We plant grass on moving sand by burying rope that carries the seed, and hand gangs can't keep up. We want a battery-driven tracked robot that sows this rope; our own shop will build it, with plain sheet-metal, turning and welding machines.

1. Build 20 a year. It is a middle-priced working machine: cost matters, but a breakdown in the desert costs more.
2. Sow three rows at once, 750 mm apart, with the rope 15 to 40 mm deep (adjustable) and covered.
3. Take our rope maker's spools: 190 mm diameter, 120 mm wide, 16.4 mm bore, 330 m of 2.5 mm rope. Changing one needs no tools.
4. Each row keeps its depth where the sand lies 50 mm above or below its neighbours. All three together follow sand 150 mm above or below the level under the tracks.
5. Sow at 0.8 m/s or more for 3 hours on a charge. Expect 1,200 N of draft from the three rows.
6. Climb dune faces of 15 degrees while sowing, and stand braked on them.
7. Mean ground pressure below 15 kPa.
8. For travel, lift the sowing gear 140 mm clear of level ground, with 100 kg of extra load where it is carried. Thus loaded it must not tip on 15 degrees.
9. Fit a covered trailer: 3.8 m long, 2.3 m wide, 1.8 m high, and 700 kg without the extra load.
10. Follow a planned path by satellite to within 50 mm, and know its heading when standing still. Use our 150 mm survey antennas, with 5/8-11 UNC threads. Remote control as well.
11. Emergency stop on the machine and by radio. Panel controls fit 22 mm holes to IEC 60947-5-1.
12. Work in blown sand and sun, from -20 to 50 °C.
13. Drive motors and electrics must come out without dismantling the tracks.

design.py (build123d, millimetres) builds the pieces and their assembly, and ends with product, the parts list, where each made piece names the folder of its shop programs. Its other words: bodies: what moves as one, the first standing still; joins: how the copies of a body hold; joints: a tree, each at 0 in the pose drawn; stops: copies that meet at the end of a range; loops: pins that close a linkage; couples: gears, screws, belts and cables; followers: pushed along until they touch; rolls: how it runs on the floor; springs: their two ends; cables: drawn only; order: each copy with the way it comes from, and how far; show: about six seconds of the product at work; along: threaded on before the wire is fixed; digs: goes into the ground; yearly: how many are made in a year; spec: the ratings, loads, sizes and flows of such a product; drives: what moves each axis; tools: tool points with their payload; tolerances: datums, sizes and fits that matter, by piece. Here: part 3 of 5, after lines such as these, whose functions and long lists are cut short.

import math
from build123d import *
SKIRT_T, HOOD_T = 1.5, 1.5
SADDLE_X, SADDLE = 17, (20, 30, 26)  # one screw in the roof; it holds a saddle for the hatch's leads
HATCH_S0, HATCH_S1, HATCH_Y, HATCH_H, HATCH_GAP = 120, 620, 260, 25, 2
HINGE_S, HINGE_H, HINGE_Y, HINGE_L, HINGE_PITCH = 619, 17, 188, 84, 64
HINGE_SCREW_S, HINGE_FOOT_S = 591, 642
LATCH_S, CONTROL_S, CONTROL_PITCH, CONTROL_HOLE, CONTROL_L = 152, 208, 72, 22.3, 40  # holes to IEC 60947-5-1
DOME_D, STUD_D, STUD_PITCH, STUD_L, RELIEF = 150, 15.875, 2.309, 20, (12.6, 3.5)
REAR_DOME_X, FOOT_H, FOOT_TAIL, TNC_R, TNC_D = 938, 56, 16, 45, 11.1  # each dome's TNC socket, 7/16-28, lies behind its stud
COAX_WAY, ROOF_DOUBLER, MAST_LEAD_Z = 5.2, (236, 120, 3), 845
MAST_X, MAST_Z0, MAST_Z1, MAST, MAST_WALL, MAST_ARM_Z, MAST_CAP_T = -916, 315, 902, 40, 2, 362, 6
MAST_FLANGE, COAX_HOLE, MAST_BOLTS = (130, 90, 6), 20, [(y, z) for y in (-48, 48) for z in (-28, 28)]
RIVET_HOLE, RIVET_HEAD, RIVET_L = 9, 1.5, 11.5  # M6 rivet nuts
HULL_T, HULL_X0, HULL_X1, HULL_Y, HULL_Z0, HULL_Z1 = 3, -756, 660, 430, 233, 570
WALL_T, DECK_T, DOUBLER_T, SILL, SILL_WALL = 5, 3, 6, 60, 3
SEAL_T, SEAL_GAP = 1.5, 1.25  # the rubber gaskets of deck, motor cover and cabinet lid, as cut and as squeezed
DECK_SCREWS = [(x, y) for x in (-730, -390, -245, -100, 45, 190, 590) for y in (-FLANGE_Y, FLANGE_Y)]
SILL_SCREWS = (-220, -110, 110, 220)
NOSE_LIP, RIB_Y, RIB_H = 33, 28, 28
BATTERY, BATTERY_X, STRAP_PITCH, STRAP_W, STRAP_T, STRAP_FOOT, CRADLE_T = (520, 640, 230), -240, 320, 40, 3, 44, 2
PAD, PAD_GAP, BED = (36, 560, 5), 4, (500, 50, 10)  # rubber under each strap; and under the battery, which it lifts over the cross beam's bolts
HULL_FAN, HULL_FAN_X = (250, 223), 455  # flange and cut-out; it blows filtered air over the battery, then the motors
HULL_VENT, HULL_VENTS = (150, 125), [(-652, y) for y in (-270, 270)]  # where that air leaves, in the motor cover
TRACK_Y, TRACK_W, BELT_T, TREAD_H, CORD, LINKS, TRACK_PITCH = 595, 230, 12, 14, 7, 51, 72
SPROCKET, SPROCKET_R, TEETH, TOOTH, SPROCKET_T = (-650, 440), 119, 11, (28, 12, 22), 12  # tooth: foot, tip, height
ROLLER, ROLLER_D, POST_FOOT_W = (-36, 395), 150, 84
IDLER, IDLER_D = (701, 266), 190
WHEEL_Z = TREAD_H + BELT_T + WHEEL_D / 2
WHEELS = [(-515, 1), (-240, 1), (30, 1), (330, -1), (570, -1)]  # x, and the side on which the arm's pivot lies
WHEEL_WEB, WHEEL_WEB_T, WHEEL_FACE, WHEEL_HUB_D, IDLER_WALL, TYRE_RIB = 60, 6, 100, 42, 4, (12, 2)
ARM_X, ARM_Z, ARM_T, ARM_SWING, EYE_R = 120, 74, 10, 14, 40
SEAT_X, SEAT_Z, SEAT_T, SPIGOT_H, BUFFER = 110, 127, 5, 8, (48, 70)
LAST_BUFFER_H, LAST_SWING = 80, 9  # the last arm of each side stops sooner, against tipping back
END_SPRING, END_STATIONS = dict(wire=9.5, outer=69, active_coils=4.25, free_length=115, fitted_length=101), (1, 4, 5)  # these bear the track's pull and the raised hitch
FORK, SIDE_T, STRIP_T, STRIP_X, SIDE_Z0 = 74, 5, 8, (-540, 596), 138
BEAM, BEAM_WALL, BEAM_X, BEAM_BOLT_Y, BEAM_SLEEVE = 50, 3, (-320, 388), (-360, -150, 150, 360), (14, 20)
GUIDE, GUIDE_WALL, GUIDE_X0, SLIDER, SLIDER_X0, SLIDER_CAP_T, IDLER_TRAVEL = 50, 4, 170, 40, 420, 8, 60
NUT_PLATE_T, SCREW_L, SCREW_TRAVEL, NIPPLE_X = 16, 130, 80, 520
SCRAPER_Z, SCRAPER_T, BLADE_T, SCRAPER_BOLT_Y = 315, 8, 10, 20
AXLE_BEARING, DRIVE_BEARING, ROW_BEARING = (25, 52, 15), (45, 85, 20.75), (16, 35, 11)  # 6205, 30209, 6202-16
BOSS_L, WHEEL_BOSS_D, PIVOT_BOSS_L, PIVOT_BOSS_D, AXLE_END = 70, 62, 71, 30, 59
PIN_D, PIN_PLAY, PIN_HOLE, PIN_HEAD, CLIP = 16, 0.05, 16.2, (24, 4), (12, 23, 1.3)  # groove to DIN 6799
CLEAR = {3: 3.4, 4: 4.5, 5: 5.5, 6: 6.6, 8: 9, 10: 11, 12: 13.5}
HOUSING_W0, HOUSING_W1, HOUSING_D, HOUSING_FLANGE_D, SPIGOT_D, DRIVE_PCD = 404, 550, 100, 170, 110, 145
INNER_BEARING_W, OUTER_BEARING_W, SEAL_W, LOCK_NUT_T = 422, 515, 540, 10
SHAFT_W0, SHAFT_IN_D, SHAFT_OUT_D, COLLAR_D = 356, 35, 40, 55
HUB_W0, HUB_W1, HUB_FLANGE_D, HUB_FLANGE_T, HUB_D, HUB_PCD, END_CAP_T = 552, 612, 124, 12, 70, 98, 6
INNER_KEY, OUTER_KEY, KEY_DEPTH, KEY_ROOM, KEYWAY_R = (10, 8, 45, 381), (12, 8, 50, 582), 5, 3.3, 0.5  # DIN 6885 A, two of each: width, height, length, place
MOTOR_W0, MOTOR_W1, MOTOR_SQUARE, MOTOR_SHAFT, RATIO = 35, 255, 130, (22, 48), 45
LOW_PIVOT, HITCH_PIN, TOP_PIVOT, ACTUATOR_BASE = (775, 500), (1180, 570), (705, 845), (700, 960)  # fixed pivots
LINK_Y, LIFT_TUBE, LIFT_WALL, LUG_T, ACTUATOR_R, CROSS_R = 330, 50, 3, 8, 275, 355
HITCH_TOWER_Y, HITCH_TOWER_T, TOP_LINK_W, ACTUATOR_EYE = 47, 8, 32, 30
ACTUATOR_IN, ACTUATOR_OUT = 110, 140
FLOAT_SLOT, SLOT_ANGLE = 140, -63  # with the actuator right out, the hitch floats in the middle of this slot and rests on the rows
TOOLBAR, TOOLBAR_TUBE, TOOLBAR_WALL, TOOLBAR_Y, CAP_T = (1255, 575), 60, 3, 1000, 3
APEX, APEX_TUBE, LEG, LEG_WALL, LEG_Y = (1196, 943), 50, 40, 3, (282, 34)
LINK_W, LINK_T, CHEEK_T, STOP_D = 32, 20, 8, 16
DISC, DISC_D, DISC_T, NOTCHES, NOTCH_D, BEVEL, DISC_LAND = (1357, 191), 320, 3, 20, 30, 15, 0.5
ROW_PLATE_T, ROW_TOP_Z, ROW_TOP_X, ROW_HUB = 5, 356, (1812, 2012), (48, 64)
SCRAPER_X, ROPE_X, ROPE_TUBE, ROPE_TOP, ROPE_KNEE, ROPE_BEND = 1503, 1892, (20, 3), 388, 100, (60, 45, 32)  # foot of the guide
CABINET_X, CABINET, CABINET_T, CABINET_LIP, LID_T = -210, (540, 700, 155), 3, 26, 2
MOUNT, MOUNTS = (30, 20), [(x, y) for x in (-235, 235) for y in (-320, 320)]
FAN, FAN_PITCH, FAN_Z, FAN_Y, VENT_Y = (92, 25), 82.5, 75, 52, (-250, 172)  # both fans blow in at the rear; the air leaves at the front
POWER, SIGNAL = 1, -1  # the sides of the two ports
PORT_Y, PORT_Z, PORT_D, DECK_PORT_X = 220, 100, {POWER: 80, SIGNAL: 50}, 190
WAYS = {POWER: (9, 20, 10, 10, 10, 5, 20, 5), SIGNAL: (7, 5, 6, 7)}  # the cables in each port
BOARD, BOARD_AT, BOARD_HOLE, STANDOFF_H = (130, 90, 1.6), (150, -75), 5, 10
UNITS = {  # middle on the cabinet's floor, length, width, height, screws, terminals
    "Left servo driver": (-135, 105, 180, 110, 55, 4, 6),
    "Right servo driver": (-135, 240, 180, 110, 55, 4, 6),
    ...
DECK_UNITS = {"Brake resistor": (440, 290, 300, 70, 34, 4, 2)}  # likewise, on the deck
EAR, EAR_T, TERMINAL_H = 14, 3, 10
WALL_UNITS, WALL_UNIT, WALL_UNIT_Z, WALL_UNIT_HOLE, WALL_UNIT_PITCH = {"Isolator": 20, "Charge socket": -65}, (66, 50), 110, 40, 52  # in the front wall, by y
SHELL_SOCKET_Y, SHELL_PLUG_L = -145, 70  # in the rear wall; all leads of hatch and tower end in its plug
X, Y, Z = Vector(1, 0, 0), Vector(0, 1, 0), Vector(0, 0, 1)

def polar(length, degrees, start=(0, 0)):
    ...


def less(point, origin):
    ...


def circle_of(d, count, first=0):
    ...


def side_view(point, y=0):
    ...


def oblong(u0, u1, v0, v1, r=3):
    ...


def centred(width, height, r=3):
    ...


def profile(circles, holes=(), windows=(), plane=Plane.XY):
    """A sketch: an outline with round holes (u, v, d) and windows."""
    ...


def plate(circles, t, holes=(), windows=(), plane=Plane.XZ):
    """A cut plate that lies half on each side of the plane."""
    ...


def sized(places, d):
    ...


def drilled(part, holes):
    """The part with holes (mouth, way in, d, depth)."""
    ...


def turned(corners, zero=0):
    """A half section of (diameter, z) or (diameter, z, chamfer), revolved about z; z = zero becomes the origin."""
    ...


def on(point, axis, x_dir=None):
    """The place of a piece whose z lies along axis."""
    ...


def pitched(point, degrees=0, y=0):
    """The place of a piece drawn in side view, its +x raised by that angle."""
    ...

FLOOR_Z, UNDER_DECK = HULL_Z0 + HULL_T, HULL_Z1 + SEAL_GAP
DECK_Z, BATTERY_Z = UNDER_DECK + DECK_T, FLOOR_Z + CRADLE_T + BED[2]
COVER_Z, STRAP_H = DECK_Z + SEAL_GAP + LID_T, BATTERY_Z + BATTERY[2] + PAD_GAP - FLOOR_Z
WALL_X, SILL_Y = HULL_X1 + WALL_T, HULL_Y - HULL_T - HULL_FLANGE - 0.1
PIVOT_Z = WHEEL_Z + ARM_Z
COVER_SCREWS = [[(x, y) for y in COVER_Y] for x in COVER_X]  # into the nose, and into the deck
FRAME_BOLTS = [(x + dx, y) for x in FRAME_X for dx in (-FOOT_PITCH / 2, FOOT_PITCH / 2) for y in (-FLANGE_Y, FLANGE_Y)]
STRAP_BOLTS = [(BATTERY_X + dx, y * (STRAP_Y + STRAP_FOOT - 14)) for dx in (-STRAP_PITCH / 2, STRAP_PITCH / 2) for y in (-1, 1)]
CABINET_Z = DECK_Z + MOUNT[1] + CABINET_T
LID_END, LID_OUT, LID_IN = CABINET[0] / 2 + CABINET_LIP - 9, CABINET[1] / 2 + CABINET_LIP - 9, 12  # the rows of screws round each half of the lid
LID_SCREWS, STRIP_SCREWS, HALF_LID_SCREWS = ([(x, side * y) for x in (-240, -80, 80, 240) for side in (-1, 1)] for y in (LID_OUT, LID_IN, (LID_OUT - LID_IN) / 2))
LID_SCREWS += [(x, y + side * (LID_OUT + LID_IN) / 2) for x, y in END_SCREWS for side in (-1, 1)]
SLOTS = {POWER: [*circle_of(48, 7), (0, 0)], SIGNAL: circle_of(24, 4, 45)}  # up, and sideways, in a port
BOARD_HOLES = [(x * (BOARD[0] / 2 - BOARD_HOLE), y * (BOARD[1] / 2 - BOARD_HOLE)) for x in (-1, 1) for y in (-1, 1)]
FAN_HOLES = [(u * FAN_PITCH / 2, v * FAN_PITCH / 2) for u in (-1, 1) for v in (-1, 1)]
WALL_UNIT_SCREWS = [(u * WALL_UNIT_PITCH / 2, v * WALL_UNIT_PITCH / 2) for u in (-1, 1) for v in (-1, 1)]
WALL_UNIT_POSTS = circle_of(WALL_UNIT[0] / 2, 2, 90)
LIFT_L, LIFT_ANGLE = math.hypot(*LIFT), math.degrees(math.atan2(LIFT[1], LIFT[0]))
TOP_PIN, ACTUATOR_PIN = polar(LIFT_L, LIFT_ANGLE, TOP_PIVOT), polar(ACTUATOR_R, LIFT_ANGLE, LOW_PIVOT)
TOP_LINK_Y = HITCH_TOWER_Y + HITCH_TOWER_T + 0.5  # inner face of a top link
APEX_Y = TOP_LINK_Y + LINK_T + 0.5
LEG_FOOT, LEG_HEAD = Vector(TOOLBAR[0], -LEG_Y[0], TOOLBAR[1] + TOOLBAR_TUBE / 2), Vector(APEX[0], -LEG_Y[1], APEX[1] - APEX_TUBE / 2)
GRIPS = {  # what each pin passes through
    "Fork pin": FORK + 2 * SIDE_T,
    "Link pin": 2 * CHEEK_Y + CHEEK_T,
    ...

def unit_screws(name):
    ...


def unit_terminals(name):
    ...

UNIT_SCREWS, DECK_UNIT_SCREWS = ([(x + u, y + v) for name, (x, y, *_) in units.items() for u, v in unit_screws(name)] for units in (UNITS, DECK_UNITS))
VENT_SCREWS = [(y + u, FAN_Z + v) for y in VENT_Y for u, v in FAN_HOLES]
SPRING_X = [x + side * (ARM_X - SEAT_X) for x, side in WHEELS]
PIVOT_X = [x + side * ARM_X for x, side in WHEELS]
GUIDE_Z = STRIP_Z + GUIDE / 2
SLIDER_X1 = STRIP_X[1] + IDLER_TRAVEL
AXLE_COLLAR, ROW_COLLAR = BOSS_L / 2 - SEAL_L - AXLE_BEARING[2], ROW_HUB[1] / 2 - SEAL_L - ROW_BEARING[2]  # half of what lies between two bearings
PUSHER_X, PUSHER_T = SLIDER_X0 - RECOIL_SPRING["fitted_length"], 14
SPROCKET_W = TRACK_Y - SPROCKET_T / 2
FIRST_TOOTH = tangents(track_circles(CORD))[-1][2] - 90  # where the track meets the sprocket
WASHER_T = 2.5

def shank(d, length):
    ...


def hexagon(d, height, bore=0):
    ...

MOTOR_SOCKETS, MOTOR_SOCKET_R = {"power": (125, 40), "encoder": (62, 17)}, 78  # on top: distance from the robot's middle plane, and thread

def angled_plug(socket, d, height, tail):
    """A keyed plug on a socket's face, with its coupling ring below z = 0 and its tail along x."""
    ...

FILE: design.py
def make_dome():
    r = DOME_D / 2
    with BuildPart() as part:
        with BuildSketch(Plane.XZ):
            with BuildLine():
                Polyline((0, 50), (0, STUD_L + 1), (STUD_D / 2, STUD_L + 1), (STUD_D / 2, 0), (19, 0), (22, 8), (r - 8, 21), (r, 26), (r, 30))
                Spline((r, 30), (r - 14, 36), (r / 2, 44), (0, 50), tangents=((-0.6, 0.8), (-1, 0)))
            make_face()
        revolve(axis=Axis.Z)
        with BuildSketch():
            with Locations((TNC_R, 0)):
                Circle(TNC_D / 2)
        extrude(amount=22)
    return part.part


def make_antenna_plug():
    return turned([(0, 0), (TNC_D, 0), (TNC_D, 8), (15, 8, 0.5), (15, -4, 1), (9, -4), (7, -14), (0, -14)])


def make_hinge_base():
    with BuildPart() as part:
        extrude(profile([(0, 0, 6), (7, 1 - HINGE_H, 1), (13, 1 - HINGE_H, 1)], plane=Plane.XZ), amount=HINGE_L / 2, both=True)
        Box(40, HINGE_L / 2 + 1, 2 * HINGE_H - 10, mode=Mode.SUBTRACT)
        with Locations(Plane.XZ):
            Cylinder(3, HINGE_L)
        holes = [(HINGE_FOOT_S - HINGE_S, y * HINGE_PITCH / 2, 5) for y in (-1, 1)]
        extrude(profile(oblong(6, 32, -HINGE_L / 2, HINGE_L / 2), holes, plane=Plane.XY.offset(-HINGE_H)), amount=7)
    return part.part


def make_hinge_leaf():
    top = HATCH_H - HOOD_T - HINGE_H
    with BuildPart() as part:
        extrude(profile([(0, 0, 6), (-12, top - 1.5, 1.5), (-12, top - 3.5, 1.5)], [(0, 0, 6)], plane=Plane.XZ), amount=HINGE_L / 4, both=True)
        holes = [(HINGE_SCREW_S - HINGE_S, y * HINGE_PITCH / 2, 5) for y in (-1, 1)]
        extrude(profile(oblong(-38, -9, -HINGE_L / 2, HINGE_L / 2), holes, plane=Plane.XY.offset(top)), amount=-5)
    return part.part


def make_latch_housing():
    return turned([(10.1, 4), (30, 4, 1.5), (30, 0), (22, 0), (22, -18), (10.1, -18)])


def make_latch_knob():
    tip = -HATCH_H - HOOD_T
    with BuildPart() as part:
        add(turned([(0, 12), (22, 12, 2), (22, 4.1), (10, 4.1), (10, -18.1), (14, -18.1), (14, tip), (0, tip)]))
        extrude(profile(centred(34, 8, 3), plane=Plane.XY.offset(12)), amount=14)
        with Locations((0, 0, tip)):
            Box(8, 8, 5.8)
            Hole(2.5, 9)
    return part.part


def make_latch_cam():
    with BuildPart() as part:
        extrude(profile([(0, 0, 11), (-24, 0, 9)], plane=Plane.XY.offset(-1.5)), amount=3)
        chamfer(part.edges().group_by(Axis.Z)[-1], 4.5, 2.2, reference=part.faces().sort_by(Axis.Z)[-1])
        Box(8.05, 8.05, 3, mode=Mode.SUBTRACT)
    return part.part


def operator(head):
    """A 22 mm panel control to IEC 60947-5-1: its head above the panel, its threaded barrel with the contacts below."""
    return turned([*head, (29, 6, 1), (29, 0), (22, 0), (22, -16), (19, -16), (19, -CONTROL_L), (0, -CONTROL_L)])


def make_stop_button():
    return operator([(0, 34), (24, 33), (40, 28), (40, 22), (22, 19), (22, 6)])


def make_start_button():
    return operator([(0, 15), (23, 15, 1.5), (23, 6)])


def make_mode_selector():
    with BuildPart() as part:
        add(operator([(0, 14), (25, 14, 1), (25, 6)]))
        extrude(profile(centred(28, 8, 3), plane=Plane.XY.offset(14)), amount=16)
    return part.part


def wall_unit(head, posts=True):
    """A case behind the wall, with two terminal posts, and a head that stands through it."""
    size, depth = WALL_UNIT
    with BuildPart() as part:
        extrude(profile(centred(size, size, 5)), amount=-depth)
        with Locations(*WALL_UNIT_SCREWS):
            Hole(2, 10)
        if posts:
            with BuildSketch(Plane.XY.offset(-depth)):
                with Locations(*WALL_UNIT_POSTS):
                    Circle(9)
            extrude(amount=-TERMINAL_H)
        add(turned([(0, 0), (WALL_UNIT_HOLE - 1, 0), *head]))
    return part.part


def make_isolator():
    with BuildPart() as part:
        add(wall_unit([(WALL_UNIT_HOLE - 1, 14, 2), (0, 14)]))
        extrude(profile(centred(34, 10, 4), plane=Plane.XY.offset(14)), amount=20)
    return part.part


def make_charge_socket():
    return wall_unit([(WALL_UNIT_HOLE - 1, 26, 1), (32, 26), (32, 6), (0, 6)])


def make_shell_socket():
    return wall_unit([(WALL_UNIT_HOLE - 1, 20, 1), (0, 20)], posts=False)


def make_shell_plug():
    return turned([(0, 0), (WALL_UNIT_HOLE - 1, 0), (WALL_UNIT_HOLE - 1, -12), (48, -12, 1), (48, 14, 3), (40, 14), (40, SHELL_PLUG_L - 20, 2), (0, SHELL_PLUG_L - 20)])


def make_cable_saddle():
    length, width, height = SADDLE
    with BuildPart() as part:
        add(plate(oblong(-width / 2, width / 2, -height, 0, 3), length, windows=[oblong(-10, 10, 4 - height, 10 - height, 2.9)], plane=Plane.YZ))
        Hole(2.5, 10)
    return part.part


def make_guide_eyelet():
    bore = ROPE_TUBE[0] - 2 * ROPE_TUBE[1] - 0.1
    return turned([(8, -8, 1.5), (bore, -8, 0.5), (bore, 0), (22, 0), (22, 5, 1.5), (8, 5, 3)])


def make_camera():
    with BuildPart() as part:
        extrude(profile(centred(44, 60, 8)), amount=34)
        add([turned([(0, 34), (26, 34), (26, 42, 1), (20, 42), (18, 40), (0, 40)]), shank(16, 14)])
    return part.part


def make_radio_antenna():
    return turned([(0, 18), (64, 18, 6), (64, 0), (16, 0), (16, -14, 0.6), (0, -14)])


BATTERY_POSTS = [(35 - BATTERY[0] / 2, y) for y in (PORT_Y + 50, PORT_Y - 30, -PORT_Y)]  # plus, minus, data: keyed sockets, in reach through the motor window
BATTERY_PLUG = (28, 12, 40)  # as the motors' plugs


def make_battery():
    lifting_eye = plate([(-30, -2, 2), (30, -2, 2), (0, 16, 18)], 6, [(0, 16, 20)])
    with BuildPart() as part:
        Box(*BATTERY, align=(Align.CENTER, Align.CENTER, Align.MIN))
        fillet(part.edges(), 8)
        with BuildSketch(Plane.XY.offset(BATTERY[2])):
            with Locations(*BATTERY_POSTS):
                Circle(10)
        extrude(amount=TERMINAL_H + 2)
        with Locations(*[(0, side * (BATTERY[1] / 2 - 15), BATTERY[2]) for side in (-1, 1)]):
            add(lifting_eye)
    return part.part


def make_battery_plug():
    return angled_plug(20, *BATTERY_PLUG)


def make_unit(name):
    """A cased electrical unit on two ears, with a row of terminals on top; power units have cooling ribs."""
    _, _, length, width, height, _, count = (UNITS | DECK_UNITS)[name]
    with BuildPart() as part:
        extrude(profile(centred(length + 2 * EAR, width), sized(unit_screws(name), CLEAR[4] + 0.3)), amount=EAR_T)
        extrude(profile(centred(length, width, 2)), amount=height)
        if width >= 70:
            with Locations(*[(0, side * y, height) for side in (-1, 1) for y in range(18, width // 2 - 4, 8)]):
                Box(length + 2, 4, 16, mode=Mode.SUBTRACT)
        with BuildSketch(Plane.XY.offset(height)):
            with Locations(*unit_terminals(name)):
                Circle(min(9, 0.35 * length / count, 0.4 * width))
        extrude(amount=TERMINAL_H)
    return part.part


def make_fan():
    with BuildPart() as part:
        extrude(profile(centred(FAN[0], FAN[0], 6), [(0, 0, FAN[0] - 4), *sized(FAN_HOLES, 4)]), amount=FAN[1])
        Cylinder(17, FAN[1], align=(Align.CENTER, Align.CENTER, Align.MIN))
        with Locations((0, 0, FAN[1] / 2)), PolarLocations(30, 5):
            Box(29, 1.5, 24, rotation=(50, 0, 0))
    return part.part


def make_fan_filter():
    slots = [oblong(-half, half, v - 4, v + 4, 3.9) for v, half in ((-33, 22), (-22, 33), (-11, 38), (0, 40), (11, 38), (22, 33), (33, 22))]
    with BuildPart() as part:
        extrude(profile(centred(FAN[0] + 4, FAN[0] + 4, 6), sized(FAN_HOLES, CLEAR[4]), slots), amount=7)
    return part.part


def filter_unit(sizes, depth, fan=False):
    """A louvred grille with a mat, which snaps into a square cut-out of a sheet whose top is z = 0; the mat is left out"""
    flange, hole = sizes
    slots = [oblong(8 - hole / 2, hole / 2 - 8, v - 5, v + 5, 2) for v in range(16 - hole // 2, hole // 2 - 14, 16)]
    with BuildPart() as part:
        extrude(profile(centred(flange, flange, 6), windows=slots), amount=8)
        extrude(profile(centred(hole - 0.4, hole - 0.4, 3), windows=[centred(hole - 8, hole - 8)]), amount=-depth)
        with Locations(*[(0, side * hole / 2, -(DECK_T if fan else LID_T) - 1.1) for side in (-1, 1)]):
            Box(20, 1.2, 2)
        if fan:
            with Locations((0, 0, -depth / 2)):
                Cylinder(40, depth)
                with PolarLocations(70, 7):
                    Box(66, 2, 50, rotation=(50, 0, 0))
    return part.part


def make_hull_fan():
    return filter_unit(HULL_FAN, 90, fan=True)


def make_hull_vent():
    return filter_unit(HULL_VENT, 20)


def make_rubber_mount():
    d, height = MOUNT
    return turned([(0, 8.5), (8, 8.5), (8, 0), (d, 0), (d - 3, height / 2), (d, height), (8, height), (8, height - 8.5), (0, height - 8.5)])


def make_grommet(hole, bore, wall):
    return turned([(bore, -2), (hole + 6, -2), (hole + 6, 0), (hole, 0), (hole, wall), (hole + 6, wall), (hole + 6, wall + 2), (bore, wall + 2)])


def make_entry(port, ways):
    """A slit rubber entry that grips each of its cables."""
    return drilled(make_grommet(PORT_D[port], 0, DECK_T), [((*SLOTS[port][k], -2), Z, WAYS[port][k], DECK_T + 4) for k in ways])


def make_standoff():
    with BuildPart() as part:
        add([hexagon(3, STANDOFF_H), shank(3, 5)])
        with Locations((0, 0, STANDOFF_H)):
            Hole(1.5, 7)
    return part.part


# ======== Putting it together
PLACES, BODIES = {}, {"frame": []}
JOINS, JOINTS, STOPS, LOOPS, COUPLES, SPRINGS, DRIVES, CABLES, DIGS, FOLLOWERS = ([] for _ in range(10))


def listed(thing):
    return thing if isinstance(thing, list) else [thing]


def numbers(vector):
    return [round(v, 4) for v in vector]

class Bench:
    """Steps of assembly, in order. Places are given in the bench's own frame; join=copy names what a new copy is joined to."""

    def __init__(self, name, body="frame", base=Location()):
        self.name, self.body, self.base, self.steps = name, body, base, []

    def copy(self, piece, place, body=None):
        PLACES.setdefault(piece, []).append(self.base * place)
        name = f"{piece}-{len(PLACES[piece])}"
        BODIES.setdefault(body or self.body, []).append(name)
        return name

    def point(self, point):
        return (self.base * Pos(Vector(point))).position

    def way(self, way):
        return self.point(way) - self.base.position

    def step(self, names, way, travel):
        if isinstance(way, str):
            self.steps.append({"put": names, "in_place": way})
        elif isinstance(way, list):
            self.steps.append({"put": names, "path": [numbers(self.way(move)) for move in way]})
        else:
            self.steps.append({"put": names, "from": numbers(self.way(way).normalized()), "travel": travel} if self.steps else {"put": names})

    def put(self, piece, places, way=Z, travel=60, body=None, **joins):
        names = [self.copy(piece, place, body) for place in listed(places)]
        self.step(names, way, travel)
        JOINS.extend([name, other, kind] for kind, others in joins.items() for other in listed(others) for name in names)
        return names if isinstance(places, list) else names[0]

    def unit(self, parts, place, way=Z, travel=60):
        """The parts (piece, body) of one bought unit."""
        names = [self.copy(piece, place, body) for piece, body in parts]
        self.step(names, way, travel)
        return names

    def fit(self, group, way=Z, travel=60):
        self.steps.append({"group": group.name, "steps": group.steps})
        self.step(["@" + group.name], way, travel)

    def screws(self, piece, points, axis, travel=40, body=None):
        return self.put(piece, [on(point, axis) for point in points], axis, travel, body)

    def pin(self, piece, at, y=0, side=-1, body=None):
        """A pin with its head on that side, and its E-clip."""
        place = on(side_view(at, y + side * GRIPS[piece] / 2), Y * side)
        pin = self.put(piece, place, Y * side, GRIPS[piece] + 8, body)
        self.put("E-clip", place * Pos(0, 0, -GRIPS[piece] - CLIP[2] - 0.72) * Rot(0, 0, 90 * side), Z, 25, body, snap=pin)
        return pin

    def bushes(self, boss, at, y=0):
        for side in (-1, 1):
            self.put("Flanged bush", on(side_view(at, y + side * PIVOT_BOSS_L / 2), Y * side), Y * side, 25, press=boss)

    def clinch_nuts(self, d, points, sheet, way=-Z):
        """Pressed into a level sheet from below."""
        self.put(f"Clinch nut M{d}", [on(point, -Z) for point in points], way, 20, press=sheet)

    def rivet_nuts(self, points, tube, piece="Rivet nut M6"):
        self.put(piece, [Pos(point) for point in points], Z, 20, stake=tube)


def joint(name, on_body, moves, at, axis, kind="hinge", **more):
    JOINTS.append({"name": name, "type": kind, "on": on_body, "moves": moves, "at": numbers(at), "axis": numbers(axis), **more})


def stop(name, at, *between):
    STOPS.append({"joint": name, "at": at, "between": list(between)})


def spring(name, start, end):
    SPRINGS.append({"copy": name, "from": [start[0], numbers(start[1])], "to": [end[0], numbers(end[1])]})


def live_axle(bench, boss, at, y, body, carrier):
    """Two bearings, two seals and an axle in a wheel boss. The inner rings are tight; the outer rings slide, between shoulder and seal."""
    rings = [("Axle bearing inner ring", body), ("Axle bearing outer ring", carrier)]
    seats = [on(side_view(at, y + side * AXLE_COLLAR), Y * side) for side in (-1, 1)]
    first, _ = bench.unit(rings, seats[0], -Y, 70)
    axle = bench.put("Axle", on(side_view(at, y), Y), Y, 125, body, press=first)
    JOINS.append([bench.unit(rings, seats[1], Y, 70)[0], axle, "press"])
    for side, seat in zip((-1, 1), seats):
        bench.put("Axle seal", seat * Pos(0, 0, AXLE_BEARING[2]), Y * side, 50, carrier, press=boss)
    joint(body, carrier, body, bench.point(side_view(at, y)), -Y)


def twin_wheels(bench, piece, at, y, body):
    """Both wheels on an axle; gives the two copies that run on the track."""
    treads = []
    for side in (-1, 1):
        place, wheel = on(side_view(at, y), Y * side), Bench(f"{body} half {side + 1}", body)
        if piece == "Idler":
            hub = wheel.put("Idler hub", place)
            plate_web = wheel.put("Idler web", place * Pos(0, 0, WHEEL_WEB), Y * side, weld=hub)
            treads.append(wheel.put("Idler rim", place * Pos(0, 0, (WHEEL_WEB + WHEEL_FACE) / 2), Y * side, weld=plate_web))
            bench.fit(wheel, Y * side, 70)
        elif piece == "Road wheel":
            hub = wheel.put(piece, place)
            treads.append(wheel.put("Tyre", place, "poured", overmould=hub))  # pressed and cured on the wheel
            bench.fit(wheel, Y * side, 70)
        else:
            treads.append(bench.put(piece, place, Y * side, 70, body))
        web = side_view(at, y + side * (WHEEL_WEB + WHEEL_WEB_T))
        bench.screws("Wide washer M10", [web], Y * side, 60, body)
        bench.screws("Hex bolt M10x25, thread lock", [web + Y * side * WASHER_T], Y * side, 60, body)
    return treads


SIDES = {"left": -1, "right": 1}
LINE = Bench("robot")


def weld_undercarriage():
    bench, seats = Bench("undercarriage"), {}
    beams = [on((x, -TRACK_Y - FORK / 2 - SIDE_T - 3, HULL_Z0 - BEAM / 2), Y, Z) for x in BEAM_X]
    for name, side in SIDES.items():
        y = side * TRACK_Y
        inner = bench.put("Track side plate", Pos(0, y - side * (FORK + SIDE_T) / 2, 0), Y * side, 110, weld=beams if side > 0 else [])
        if side < 0:
            beams = bench.put("Cross beam", beams, Y, 110, weld=inner)
            for x, beam in zip(BEAM_X, beams):
                bench.put("Beam sleeve", [Pos(x, across_y, HULL_Z0 - BEAM) for across_y in BEAM_BOLT_Y], weld=beam)  # the beads are dressed flush
        strip = bench.put("Track top strip", Pos(0, y, HULL_Z0 + STRIP_T / 2), weld=[inner, *beams])
        bench.put("Track side plate", Pos(0, y + side * (FORK + SIDE_T) / 2, 0), Y * side, 30, weld=[strip, *beams])
        post = bench.put("Roller post", pitched(ROLLER, y=y), weld=strip)
        boss = bench.put("Wheel boss", on(side_view(ROLLER, y), Y), Y * side, weld=post)
        guide = bench.put("Idler guide", on((GUIDE_X0, y, GUIDE_Z), X, Z), weld=strip)
        nut_plate = bench.put("Nut plate", Pos(GUIDE_X0 - NUT_PLATE_T / 2, y, GUIDE_Z), weld=[guide, strip])
        bench.put("Scraper post", Pos(STRIP_X[0] + 4 + SCRAPER_T / 2, y, SCRAPER_Z), weld=strip)
        seats[name] = boss, guide, nut_plate, strip
    LINE.fit(bench)
    return seats


def fit_running_gear(name, roller_boss, guide, nut_plate, strip):
    """Arms, wheels and tensioner of one side; gives (joint, copies that run on the track) for each pair of wheels."""
    side, wheels, arms = SIDES[name], [], []
    y = side * TRACK_Y
    buffers = [*LINE.put("Bump stop", [Pos(x, y, HULL_Z0) for x in SPRING_X[:-1]], -Z, 110), LINE.put("Tall bump stop", Pos(SPRING_X[-1], y, HULL_Z0), -Z, 110)]
    for k, (x, lead) in enumerate(WHEELS):
        body, axle = f"{name} arm {k + 1}", f"{name} road wheel {k + 1}"
        arm = Bench(body, body, Pos(PIVOT_X[k], y, PIVOT_Z) * Rot(0, 0, 90 - 90 * lead))
        blade = arm.put("Swing arm", Location())
        pivot = arm.put("Pivot boss", on((0, 0, 0), Y), Y, weld=blade)
        boss = arm.put("Wheel boss", on((-ARM_X, 0, -ARM_Z), Y), Y, weld=blade)
        seat = arm.put("Spring seat", Pos(-SEAT_X, 0, SEAT_Z - PIVOT_Z), weld=blade)
        arm.bushes(pivot, (0, 0))
        for end in (-1, 1):
            arm.put("V-ring", on((0, end * FORK / 2, 0), Y * end), Y * end, 20, press=pivot)
        live_axle(arm, boss, (-ARM_X, -ARM_Z), 0, axle, body)
        road_spring = arm.put("End spring" if k + 1 in END_STATIONS else "Road spring", Pos(-SEAT_X, 0, SEAT_Z + SEAT_T - PIVOT_Z), body="frame")  # it goes in with the arm, which is jacked up to its pin
        LINE.fit(arm, -Z, 110)
        LINE.pin("Fork pin", (PIVOT_X[k], PIVOT_Z), y, side)
        swing = LAST_SWING if k + 1 == len(WHEELS) else ARM_SWING
        joint(body, "frame", body, (PIVOT_X[k], y, PIVOT_Z), Y * lead, range=[0, swing])
        stop(body, 0, blade, strip)
        stop(body, swing, seat, buffers[k])
        spring(road_spring, ("frame", (SPRING_X[k], y, HULL_Z0)), (body, (SPRING_X[k], y, SEAT_Z + SEAT_T)))
        arms.append((axle, x))
    wheels += [(axle, twin_wheels(LINE, "Road wheel", (x, WHEEL_Z), y, axle)) for axle, x in arms]

    screw, slide, turns = f"{name} tension screw", f"{name} idler slide", -360 * SCREW_TRAVEL / 2
    bolt = Bench(screw, screw)  # the lock nut is slackened and run back to its plate, and pad and spring travel without turning
    bolt.put("Tension screw", on((PUSHER_X - SCREW_L - 1, y, GUIDE_Z), -X))
    nut = bolt.put("Thin nut M16", on((GUIDE_X0 - NUT_PLATE_T, y, GUIDE_Z), -X), X, 100)
    LINE.fit(bolt, [X * -112, Z * 80])
    pack = Bench(f"{name} recoil", screw)
    pad = pack.put("Spring pad", on((PUSHER_X - PUSHER_T, y, GUIDE_Z), X))
    recoil = pack.put("Recoil spring", on((PUSHER_X, y, GUIDE_Z), X), X, 160, press=pad)
    LINE.fit(pack, X, 380)
    slider = Bench(slide, slide)
    tube = slider.put("Idler slider", on((SLIDER_X0 + SLIDER_CAP_T, y, GUIDE_Z), X))
    front, rear = (slider.put("Slider cap", Pos(x - way * SLIDER_CAP_T / 2, y, GUIDE_Z), X * way, weld=tube) for x, way in ((SLIDER_X0, -1), (SLIDER_X1, 1)))
    eye = slider.put("Idler eye", pitched(IDLER, y=y), X, weld=rear)
    live_axle(slider, slider.put("Wheel boss", on(side_view(IDLER, y), Y), Y, weld=eye), IDLER, y, f"{name} idler", slide)
    LINE.fit(slider, X, 190)
    LINE.screws("Grease nipple", [(NIPPLE_X, y, GUIDE_Z + GUIDE / 2)], Z)
    joint(screw, "frame", screw, (GUIDE_X0, y, GUIDE_Z), X, "screw", pitch=2, range=[turns, 0], holds_by=[nut, nut_plate])  # it goes 12 further as the track stretches
    joint(slide, "frame", slide, side_view(IDLER, y), X, "slide", range=[-IDLER_TRAVEL, 0])
    FOLLOWERS.append({"joint": slide, "between": [front, recoil], "toward": -1})  # the spring pushes the idler out, and the track's tension keeps it on the spring
    stop(slide, -IDLER_TRAVEL, eye, guide)
    spring(recoil, (screw, (PUSHER_X, y, GUIDE_Z)), (slide, (SLIDER_X0, y, GUIDE_Z)))
    wheels.append((f"{name} idler", twin_wheels(LINE, "Idler", IDLER, y, f"{name} idler")))

    live_axle(LINE, roller_boss, ROLLER, y, f"{name} top roller", "frame")
    wheels.append((f"{name} top roller", twin_wheels(LINE, "Top roller", ROLLER, y, f"{name} top roller")))
    return wheels


def fit_hull():
    hull = Bench("hull")
    tub = hull.put("Hull tub", Location())
    for side in SIDES.values():
        hull.clinch_nuts(6, [(x, y, HULL_Z1 - HULL_T) for x, y in DECK_SCREWS + FRAME_BOLTS if y * side > 0], tub, [Z * -20, Y * side * -60, Z * 60])
    hull.put("Hull bulkhead", Location(), -X, 240, weld=tub)
    nose = hull.put("Hull nose", Location(), -X, weld=tub)
    hull.put("Nose rib", [Pos(HULL_X0, y, 0) for y in (-RIB_Y, RIB_Y)], Z, 280, weld=nose)
    hull.clinch_nuts(6, [(*p, HULL_Z1 - HULL_T) for p in COVER_SCREWS[0]], nose)
    wall = hull.put("Hull rear wall", Pos(HULL_X1 + WALL_T / 2, 0, HULL_Z0), X, weld=tub)
    sill = hull.put("Hull sill", on((HULL_X1 - SILL / 2, -SILL_Y, UNDER_DECK - RIVET_HEAD - SILL / 2), Y, Z), weld=[wall, tub])
    cradles = hull.put("Battery cradle", [Pos(BATTERY_X, y, FLOOR_Z + CRADLE_T) for y in (-PORT_Y, PORT_Y)], Z, 350, weld=tub)
    for side in SIDES.values():
        hull.put("Drive doubler", pitched(SPROCKET, y=side * (HULL_Y + DOUBLER_T / 2)), Y * side, weld=tub)
        hull.put("Hull lug", [pitched(LOW_PIVOT, y=side * LINK_Y + dy * (FORK + LUG_T) / 2) for dy in (-1, 1)], X, weld=wall)
        tower = hull.put("Hitch tower", Pos(0, side * (HITCH_TOWER_Y + HITCH_TOWER_T / 2), 0), X, weld=wall)
        hull.put("Tower sleeve", on(side_view(ACTUATOR_BASE, side * HITCH_TOWER_Y), Y * -side), weld=tower)
    hull.rivet_nuts([(HULL_X1 - SILL / 2, y, UNDER_DECK - RIVET_HEAD) for y in SILL_SCREWS], sill, "Sill rivet nut M6")
    for y, cradle in zip((-PORT_Y, PORT_Y), cradles):
        hull.put("Battery bed", Pos(BATTERY_X, y, BATTERY_Z - BED[2] / 2), Z, 350, glue=cradle)
    hull.put("Coax grommet", on((HULL_X0, 0, MAST_ARM_Z), -X), -X, snap=nose)
    LINE.fit(hull, Z, 260)
    bolts = [(x, y) for x in BEAM_X for y in BEAM_BOLT_Y]
    for piece, z, way in (("Hex bolt M12x75", FLOOR_Z, Z), ("Lock nut M12", HULL_Z0 - BEAM, -Z)):
        LINE.screws("Washer M12", [(*p, z) for p in bolts], way)
        LINE.screws(piece, [Vector(*p, z) + way * WASHER_T for p in bolts], way, 90)

    mast, face = Bench("mast"), HULL_X0 - HULL_T - MAST_FLANGE[2]
    tube = mast.put("Mast", Pos(MAST_X, 0, MAST_Z0))
    arm = mast.put("Mast arm", on((face, 0, MAST_ARM_Z), -X), X, weld=tube)
    mast.put("Mast flange", Pos(face + MAST_FLANGE[2] / 2, 0, MAST_ARM_Z), X, weld=arm)
    mast.put("Mast cap", Pos(MAST_X, 0, MAST_Z1), weld=tube)
    mast.put("Mast grommet", on((MAST_X + MAST / 2, 0, MAST_LEAD_Z), -X), X, 20, snap=tube)
    mast.put("Mast grommet", on((MAST_X + MAST / 2, 0, MAST_ARM_Z), -X), [X * -12, Z * -70], snap=tube)
    LINE.fit(mast, -X)
    LINE.screws("Hex bolt M8x20", [(face, y, MAST_ARM_Z + z) for y, z in MAST_BOLTS], -X)
    LINE.screws("Lock nut M8", [(HULL_X0, y, MAST_ARM_Z + z) for y, z in MAST_BOLTS], X)
    return tub


def drive_frame(side):
    """z is the distance from the robot's middle plane, y is up."""
    return on(side_view(SPROCKET), Y * side, X * -side)


def fit_drive(name, wheels):
    side, body, rotor = SIDES[name], f"{name} sprocket", f"{name} motor"
    base, width = drive_frame(side), DRIVE_BEARING[2]
    spindle = Bench(f"{name} final drive", base=base)
    housing = spindle.put("Drive housing", Pos(0, 0, HOUSING_W0))
    rings = [("Drive bearing cone", body), ("Drive bearing cup", "frame")]
    outer = spindle.unit(rings, Pos(0, 0, OUTER_BEARING_W))
    spindle.put("Shaft seal", Pos(0, 0, SEAL_W), press=housing)
    clocked = Rot(0, 0, FIRST_TOOTH if side < 0 else 180 - FIRST_TOOTH)
    shaft = spindle.put("Drive shaft", clocked * Pos(0, 0, SHAFT_W0), Z, 200, body, press=outer[0])
    inner = spindle.unit(rings, Pos(0, 0, INNER_BEARING_W + width) * Rot(180, 0, 0), -Z, 95)
    JOINS.extend([[outer[1], housing, "press"], [inner[1], housing, "press"], [inner[0], shaft, "press"]])
    spindle.put("Shaft nut, thread lock", Pos(0, 0, INNER_BEARING_W - LOCK_NUT_T), -Z, 75, body)
    for piece, d, key in (("Reducer key", SHAFT_IN_D, INNER_KEY), ("Sprocket key", SHAFT_OUT_D, OUTER_KEY)):
        for keyway in (clocked, clocked * Rot(0, 0, 180)):
            spindle.put(piece, keyway * Pos(d / 2 - KEY_DEPTH, 0, key[3]), (keyway * Pos(X)).position, 15, body, press=shaft)  # tapped into its keyway, size on size, and shut in by its hub

    gearmotor = Bench(f"{name} gearmotor", base=base)
    face = Pos(0, 0, MOTOR_W1)
    case, pinion, output = [gearmotor.copy(*part) for part in (("Reducer case", face), ("Reducer input", face, rotor), ("Reducer output", clocked * face, body))]
    gearmotor.step([case, pinion, output], Z, 0)
    stator, armature = gearmotor.unit([("Motor case", "frame"), ("Motor rotor", rotor)], face, -Z)
    gearmotor.screws("Cap screw M8x25, thread lock", [(*p, MOTOR_W1 - 12) for p in circle_of(DRIVE_PCD, 4, 45)], -Z)

    wheel = Bench(f"{name} sprocket wheel", body, base * clocked)
    wheel.put("Sprocket hub", Pos(0, 0, HUB_W0))
    sprocket = wheel.put("Sprocket", Pos(0, 0, SPROCKET_W))
    wheel.screws("Hex bolt M10x25, thread lock", [(*p, SPROCKET_W + SPROCKET_T) for p in circle_of(HUB_PCD, 6)], Z)

    out = Y * side
    LINE.fit(spindle, [out * -235, Z * 230])
    LINE.screws("Hex bolt M12x30, thread lock", [spindle.point((*p, HULL_Y + DOUBLER_T)) for p in circle_of(DRIVE_PCD, 4, 45)], out)
    LINE.fit(gearmotor, [out * -56, Z * 230])
    heads = [base * on((*p, HOUSING_W0 - 12), -Z) for p in circle_of(DRIVE_PCD, 4)]
    LINE.put("Cap screw M8x25, thread lock", heads[:3], [out * -40, Z * 230])
    LINE.put("Cap screw M8x25, thread lock", heads[3], [out * -40, X * -80, Z * 230])
    for plug, (w, _) in MOTOR_SOCKETS.items():
        LINE.put(f"Motor {plug} plug", Pos(SPROCKET[0], side * w, SPROCKET[1] + MOTOR_SOCKET_R), Z, 80, press=stator)  # pushed home, and locked by its ring
    LINE.fit(wheel, out, 110)
    LINE.put("Shaft end cap", base * Pos(0, 0, HUB_W1), out, body=body)
    LINE.screws("Hex bolt M12x25, thread lock", [spindle.point((0, 0, HUB_W1 + END_CAP_T))], out, body=body)
    blade = STRIP_X[0] + 4 - BLADE_T
    LINE.put("Sand scraper", Pos(blade + BLADE_T / 2, side * TRACK_Y, SCRAPER_Z), [X * -6, Z * -120, X * -60])
    heads = [(blade, side * TRACK_Y + dy, SCRAPER_Z) for dy in (-SCRAPER_BOLT_Y, SCRAPER_BOLT_Y)]
    LINE.screws("Wide washer M8", heads, -X, 20)
    LINE.screws("Hex bolt M8x20, thread lock", [Vector(p) - X * 2 for p in heads], -X, 22)
    track = LINE.put("Track", Pos(0, side * TRACK_Y, 0), "wound")  # an endless belt, laid over the wheels with the idler drawn back

    joint(body, "frame", body, side_view(SPROCKET, side * TRACK_Y), -Y)
    joint(rotor, "frame", rotor, side_view(SPROCKET, side * MOTOR_W1), -Y)
    COUPLES.append({"follows": rotor, "drive": body, "ratio": RATIO, "between": [pinion, output], "unit": True})
    COUPLES.extend({"follows": axle, "drive": body, "between": [treads[0], sprocket], "belt": track} for axle, treads in wheels)
    DRIVES.append({"joint": body, "by": [stator, armature], "rated": 262, "peak": 350, "speed": 400, "brake": True})  # 6.4 N m x 45 x 0.91; the drivers hold the peak to 60 A
    stop(f"{name} idler slide", 0, wheels[len(WHEELS)][1][0], track)


def fit_electrics(tub):
    battery = LINE.put("Battery", Pos(BATTERY_X, 0, BATTERY_Z), Z, 350)
    for k, (x, _) in enumerate(STRAP_BOLTS[::2], 1):
        strap = Bench(f"battery strap {k}", base=Pos(x, 0, FLOOR_Z))
        band = strap.put("Battery strap", Location())
        strap.put("Battery pad", Pos(0, 0, STRAP_H - PAD[2] / 2), -Z, glue=band)
        LINE.fit(strap, Z, 350)
    LINE.screws("Hex bolt M8x20", [(*p, FLOOR_Z + STRAP_T) for p in STRAP_BOLTS], Z)
    LINE.screws("Lock nut M8", [(*p, HULL_Z0) for p in STRAP_BOLTS], -Z)

    LINE.put("Deck gasket", Pos(0, 0, HULL_Z1 + SEAL_T / 2), Z, 450, glue=tub)
    deck = Bench("deck")
    sheet = deck.put("Deck", Pos(0, 0, UNDER_DECK + DECK_T / 2))
    deck.clinch_nuts(6, [(*p, UNDER_DECK) for p in COVER_SCREWS[1]], sheet)
    deck.clinch_nuts(4, [(*p, UNDER_DECK) for p in DECK_UNIT_SCREWS], sheet)
    for name, (x, y, *_) in DECK_UNITS.items():
        deck.put(name, Pos(x, y, DECK_Z))
    deck.screws("Cap screw M4x10, thread lock", [(*p, DECK_Z + EAR_T) for p in DECK_UNIT_SCREWS], Z)
    deck.put("Hull fan", Pos(HULL_FAN_X, 0, DECK_Z), Z, 110, snap=sheet)
    deck.put("Cover gasket", Pos(0, 0, DECK_Z + SEAL_T / 2), glue=sheet)
    for port in (SIGNAL, POWER):
        deck.put("Deck power entry" if port == POWER else "Signal entry", Pos(DECK_PORT_X, port * PORT_Y, UNDER_DECK), snap=sheet)
    deck.put("Rubber mount", [Pos(CABINET_X + x, y, DECK_Z) for x, y in MOUNTS])
    deck.screws("Button screw M8x10, thread lock", [(CABINET_X + x, y, UNDER_DECK) for x, y in MOUNTS], -Z)
    LINE.fit(deck, Z, 450)
    LINE.screws("Button screw M6x12, thread lock", [(*p, DECK_Z) for p in DECK_SCREWS], Z)
    LINE.screws("Button screw M6x16, thread lock", [(HULL_X1 - SILL / 2, y, DECK_Z) for y in SILL_SCREWS], Z)

    cabinet = Bench("cabinet", base=Pos(CABINET_X, 0, CABINET_Z))
    box = cabinet.put("Cabinet", Location())
    cabinet.clinch_nuts(4, [(*p, -CABINET_T) for p in UNIT_SCREWS], box)
    cabinet.clinch_nuts(5, [(*p, CABINET[2] - CABINET_T) for p in LID_SCREWS], box)
    for port in (SIGNAL, POWER):
        cabinet.put("Cabinet power entry" if port == POWER else "Signal entry", on((CABINET[0] / 2 + CABINET_T, port * PORT_Y, PORT_Z), -X, Z), X, snap=box)
    cabinet.put("Clinch nut M4", [on((-CABINET[0] / 2, *p), X) for p in VENT_SCREWS], X, 15, press=box)
    cabinet.put("Fan", [on((CABINET[0] / 2, side * FAN_Y, FAN_Z), -X) for side in (-1, 1)], Z, 140)
    for out, places, screw in ((X, (-FAN_Y, FAN_Y), "Button screw M4x20"), (-X, VENT_Y, "Button screw M4x14")):
        for y in places:
            wall = Vector(0, y, FAN_Z) + out * (CABINET[0] / 2 + CABINET_T)
            cabinet.put("Fan filter", on(wall, out), out)
            cabinet.screws(screw, [wall + out * 7 + Vector(0, u, v) for u, v in FAN_HOLES], out)
    for name, (x, y, *_) in UNITS.items():
        cabinet.put(name, Pos(x, y, 0), Z, 170)
    cabinet.screws("Cap screw M4x10, thread lock", [(*p, EAR_T) for p in UNIT_SCREWS], Z, 170)
    posts = [Vector(BOARD_AT[0] + u, BOARD_AT[1] + v) for u, v in BOARD_HOLES]
    cabinet.screws("Standoff", posts, Z, 170)
    cabinet.put("Controller board", Pos(*BOARD_AT, STANDOFF_H), Z, 170)
    cabinet.screws("Cap screw M3x6", [p + Z * (STANDOFF_H + BOARD[2]) for p in posts], Z, 170)
    for name, y, out in [*[(*unit, -X) for unit in WALL_UNITS.items()], ("Shell socket", SHELL_SOCKET_Y, X)]:
        wall = Vector(0, y, WALL_UNIT_Z) + out * (CABINET[0] / 2)
        cabinet.put(name, on(wall, out, Z), [out * -45, Z * 100])
        cabinet.screws("Cap screw M4x10, thread lock", [wall + out * CABINET_T + Vector(0, u, v) for u, v in WALL_UNIT_SCREWS], out)
    LINE.fit(cabinet, Z, 450)
    LINE.screws("Button screw M8x10, thread lock", [(CABINET_X + x, y, CABINET_Z) for x, y in MOUNTS], Z, 170)
    lid = Bench("cabinet lid", base=Pos(CABINET_X, 0, CABINET_Z + CABINET[2]))
    lid.clinch_nuts(5, [(*p, -CABINET_T) for p in STRIP_SCREWS], lid.put("Lid strip", Pos(0, 0, -CABINET_T / 2)))
    for name, side in SIDES.items():
        half = Bench(f"{name} lid", base=lid.base * Pos(0, side * (LID_OUT + LID_IN) / 2, 0))
        half.put("Lid gasket", Pos(0, 0, SEAL_T / 2), -Z, glue=half.put("Cabinet lid", Pos(0, 0, SEAL_GAP + LID_T / 2)))
        lid.fit(half)
    lid.screws("Button screw M5x10, thread lock", [(*p, SEAL_GAP + LID_T) for p in STRIP_SCREWS], Z)
    LINE.fit(lid)
    LINE.screws("Button screw M5x10, thread lock", [lid.point((*p, SEAL_GAP + LID_T)) for p in LID_SCREWS], Z)

    for x, y in BATTERY_POSTS:  # the battery is plugged in last, through the motor window
        LINE.put("Battery plug", Pos(BATTERY_X + x, y, BATTERY_Z + BATTERY[2] + TERMINAL_H + 2), [Z * 35, X * -170, Z * 100], press=battery)
    cover = Bench("motor cover")
    sheet = cover.put("Motor cover", Pos(0, 0, COVER_Z - LID_T / 2))
    cover.put("Hull vent", [Pos(*p, COVER_Z) for p in HULL_VENTS], snap=sheet)
    LINE.fit(cover)
    LINE.screws("Button screw M6x16, thread lock", [(*p, COVER_Z) for p in sum(COVER_SCREWS, [])], Z)


def fit_hitch():
    lean = math.degrees(math.atan2(*less(ACTUATOR_PIN, ACTUATOR_BASE)[::-1]))
    ram = [LINE.copy("Actuator case", pitched(ACTUATOR_BASE, lean), "actuator"), LINE.copy("Actuator rod", pitched(ACTUATOR_PIN, lean), "actuator rod")]
    LINE.step(ram, X, 120)
    LINE.pin("Tower pin", ACTUATOR_BASE)

    lift = Bench("lift frame", "lift frame", pitched(LOW_PIVOT, LIFT_ANGLE))
    cross = lift.put("Lift cross tube", on((CROSS_R, LIFT_TUBE / 2 - LINK_Y, 0), Y))
    lugs = lift.put("Actuator lug", [Pos(ACTUATOR_R, side * (ACTUATOR_EYE + 1 + LUG_T) / 2, 0) for side in (-1, 1)], -X - Z, weld=cross)
    bosses = []
    for y in (-LINK_Y, LINK_Y):
        arm = lift.put("Lift arm", on((-28, y, 0), X, Z), Y * y, weld=cross)
        bosses += [(lift.put("Hitch boss", on((s, y, 0), Y), Y * y, 70, weld=arm), (s, 0), y) for s in (0, LIFT_L)]
    for boss in bosses:
        lift.bushes(*boss)
    LINE.fit(lift, X, 90)
    for side in SIDES.values():
        LINE.pin("Hitch pin", LOW_PIVOT, side * LINK_Y, side)
    pin = LINE.pin("Actuator pin", ACTUATOR_PIN, body="actuator pin")

    top = Bench("top link", "top link", pitched(TOP_PIVOT, LIFT_ANGLE))
    brace = top.put("Top link brace", on((LIFT_L - 90, -TOP_LINK_Y, 0), Y))
    bars = {side: top.put("Top link", Pos(0, side * (TOP_LINK_Y + LINK_T / 2), 0), Y * side, weld=brace) for side in (-1, 1)}
    for side, bar in bars.items():
        top.put("Bush", [on((s, side * TOP_LINK_Y, 0), Y * side) for s in (0, LIFT_L)], Y * side, 25, press=bar)
    LINE.fit(top, X, 330)
    LINE.pin("Top pivot pin", TOP_PIVOT, body="top link")

    toolbar = Bench("toolbar", "toolbar")
    bar = toolbar.put("Toolbar", on(side_view(TOOLBAR, -TOOLBAR_Y), Y))
    legs = []
    for name, side in SIDES.items():
        toolbar.put("Toolbar cap", pitched(TOOLBAR, y=side * (TOOLBAR_Y + CAP_T / 2)), Y * side, weld=bar)
        toolbar.put("Toolbar lug", [pitched(HITCH_PIN, y=side * LINK_Y + dy * (FORK + LUG_T) / 2) for dy in (-1, 1)], -X, weld=bar)
        foot, head = (Vector(p.X, -side * p.Y, p.Z) for p in (LEG_FOOT, LEG_HEAD))
        legs.append(toolbar.put(f"{name.capitalize()} headstock leg", on(foot, head - foot), weld=bar))
    apex = toolbar.put("Apex bar", on(side_view(APEX, -APEX_Y), Y), weld=legs)
    for side in SIDES.values():
        toolbar.put("Headstock lug", pitched(TOP_PIN, y=side * (APEX_Y + HITCH_TOWER_T / 2)), Y * side, weld=apex)
    LINE.fit(toolbar, X, 90)
    for side in SIDES.values():
        LINE.pin("Hitch pin", HITCH_PIN, side * LINK_Y, side, "toolbar")
    LINE.pin("Headstock pin", TOP_PIN, body="toolbar")

    joint("lift frame", "frame", "lift frame", side_view(LOW_PIVOT), -Y)
    joint("toolbar", "lift frame", "toolbar", side_view(HITCH_PIN), -Y)
    joint("top link", "frame", "top link", side_view(TOP_PIVOT), -Y)
    joint("actuator swing", "frame", "actuator", side_view(ACTUATOR_BASE), -Y)
    joint("hitch lift", "actuator", "actuator rod", side_view(ACTUATOR_PIN), side_view(polar(-1, lean)), "slide", range=[-ACTUATOR_OUT, ACTUATOR_IN], after={"hitch float.slide": 0})  # the hitch hangs on the end of its slot
    joint("hitch float", "lift frame", "actuator pin", side_view(ACTUATOR_PIN), side_view(polar(1, LIFT_ANGLE + SLOT_ANGLE)), "turn-slide",
          about=[0, 1, 0], range={"slide": [0, FLOAT_SLOT]}, after={"hitch lift": -26}, holds_by="load")  # the ground lifts the hitch; with the actuator further in, its nose ends the float
    for end in (0, FLOAT_SLOT):
        stop("hitch float.slide", end, pin, lugs[0])
    LOOPS.append({"between": ["top link", "toolbar"], "at": numbers(side_view(TOP_PIN)), "axis": [0, 1, 0]})
    LOOPS.append({"between": ["actuator rod", "actuator pin"], "at": numbers(side_view(ACTUATOR_PIN)), "axis": [0, 1, 0]})
    DRIVES.append({"joint": "hitch lift", "by": ram, "rated": 6000, "peak": 6000, "speed": 25, "brake": True})  # it has no brake: its screw locks itself


def row_wheel(row, wheel, hub, at, beam, name, fork):
    """Bearings, seals and spacers go into a welded wheel, and the wheel into its fork; the bolt clamps the inner rings."""
    for side in (-1, 1):
        out, seat = Y * side, on(side_view(at, side * ROW_COLLAR), Y * side)
        _, outer = wheel.unit([("Wheel bearing inner ring", beam), ("Wheel bearing outer ring", wheel.body)], seat, out, 70)
        JOINS.append([outer, hub, "press"])
        wheel.put("Wheel seal", seat * Pos(0, 0, ROW_BEARING[2]), out, 30, press=hub)
        wheel.put(f"{name} spacer", seat * Pos(0, 0, ROW_BEARING[2]), out, 30, beam)
        if side < 0:
            wheel.put("Distance tube", on(side_view(at), Y), Y, 70, beam)
    row.fit(wheel, side_view(polar(1, -135 if at == DISC else 0)), 230)
    row.screws(f"{name} bolt", [side_view(at, -fork / 2 - ROW_PLATE_T)], -Y, 130, beam)
    row.screws("Lock nut M16", [side_view(at, fork / 2 + ROW_PLATE_T)], Y, body=beam)
    joint(wheel.body, beam, wheel.body, row.point(side_view(at)), -Y)
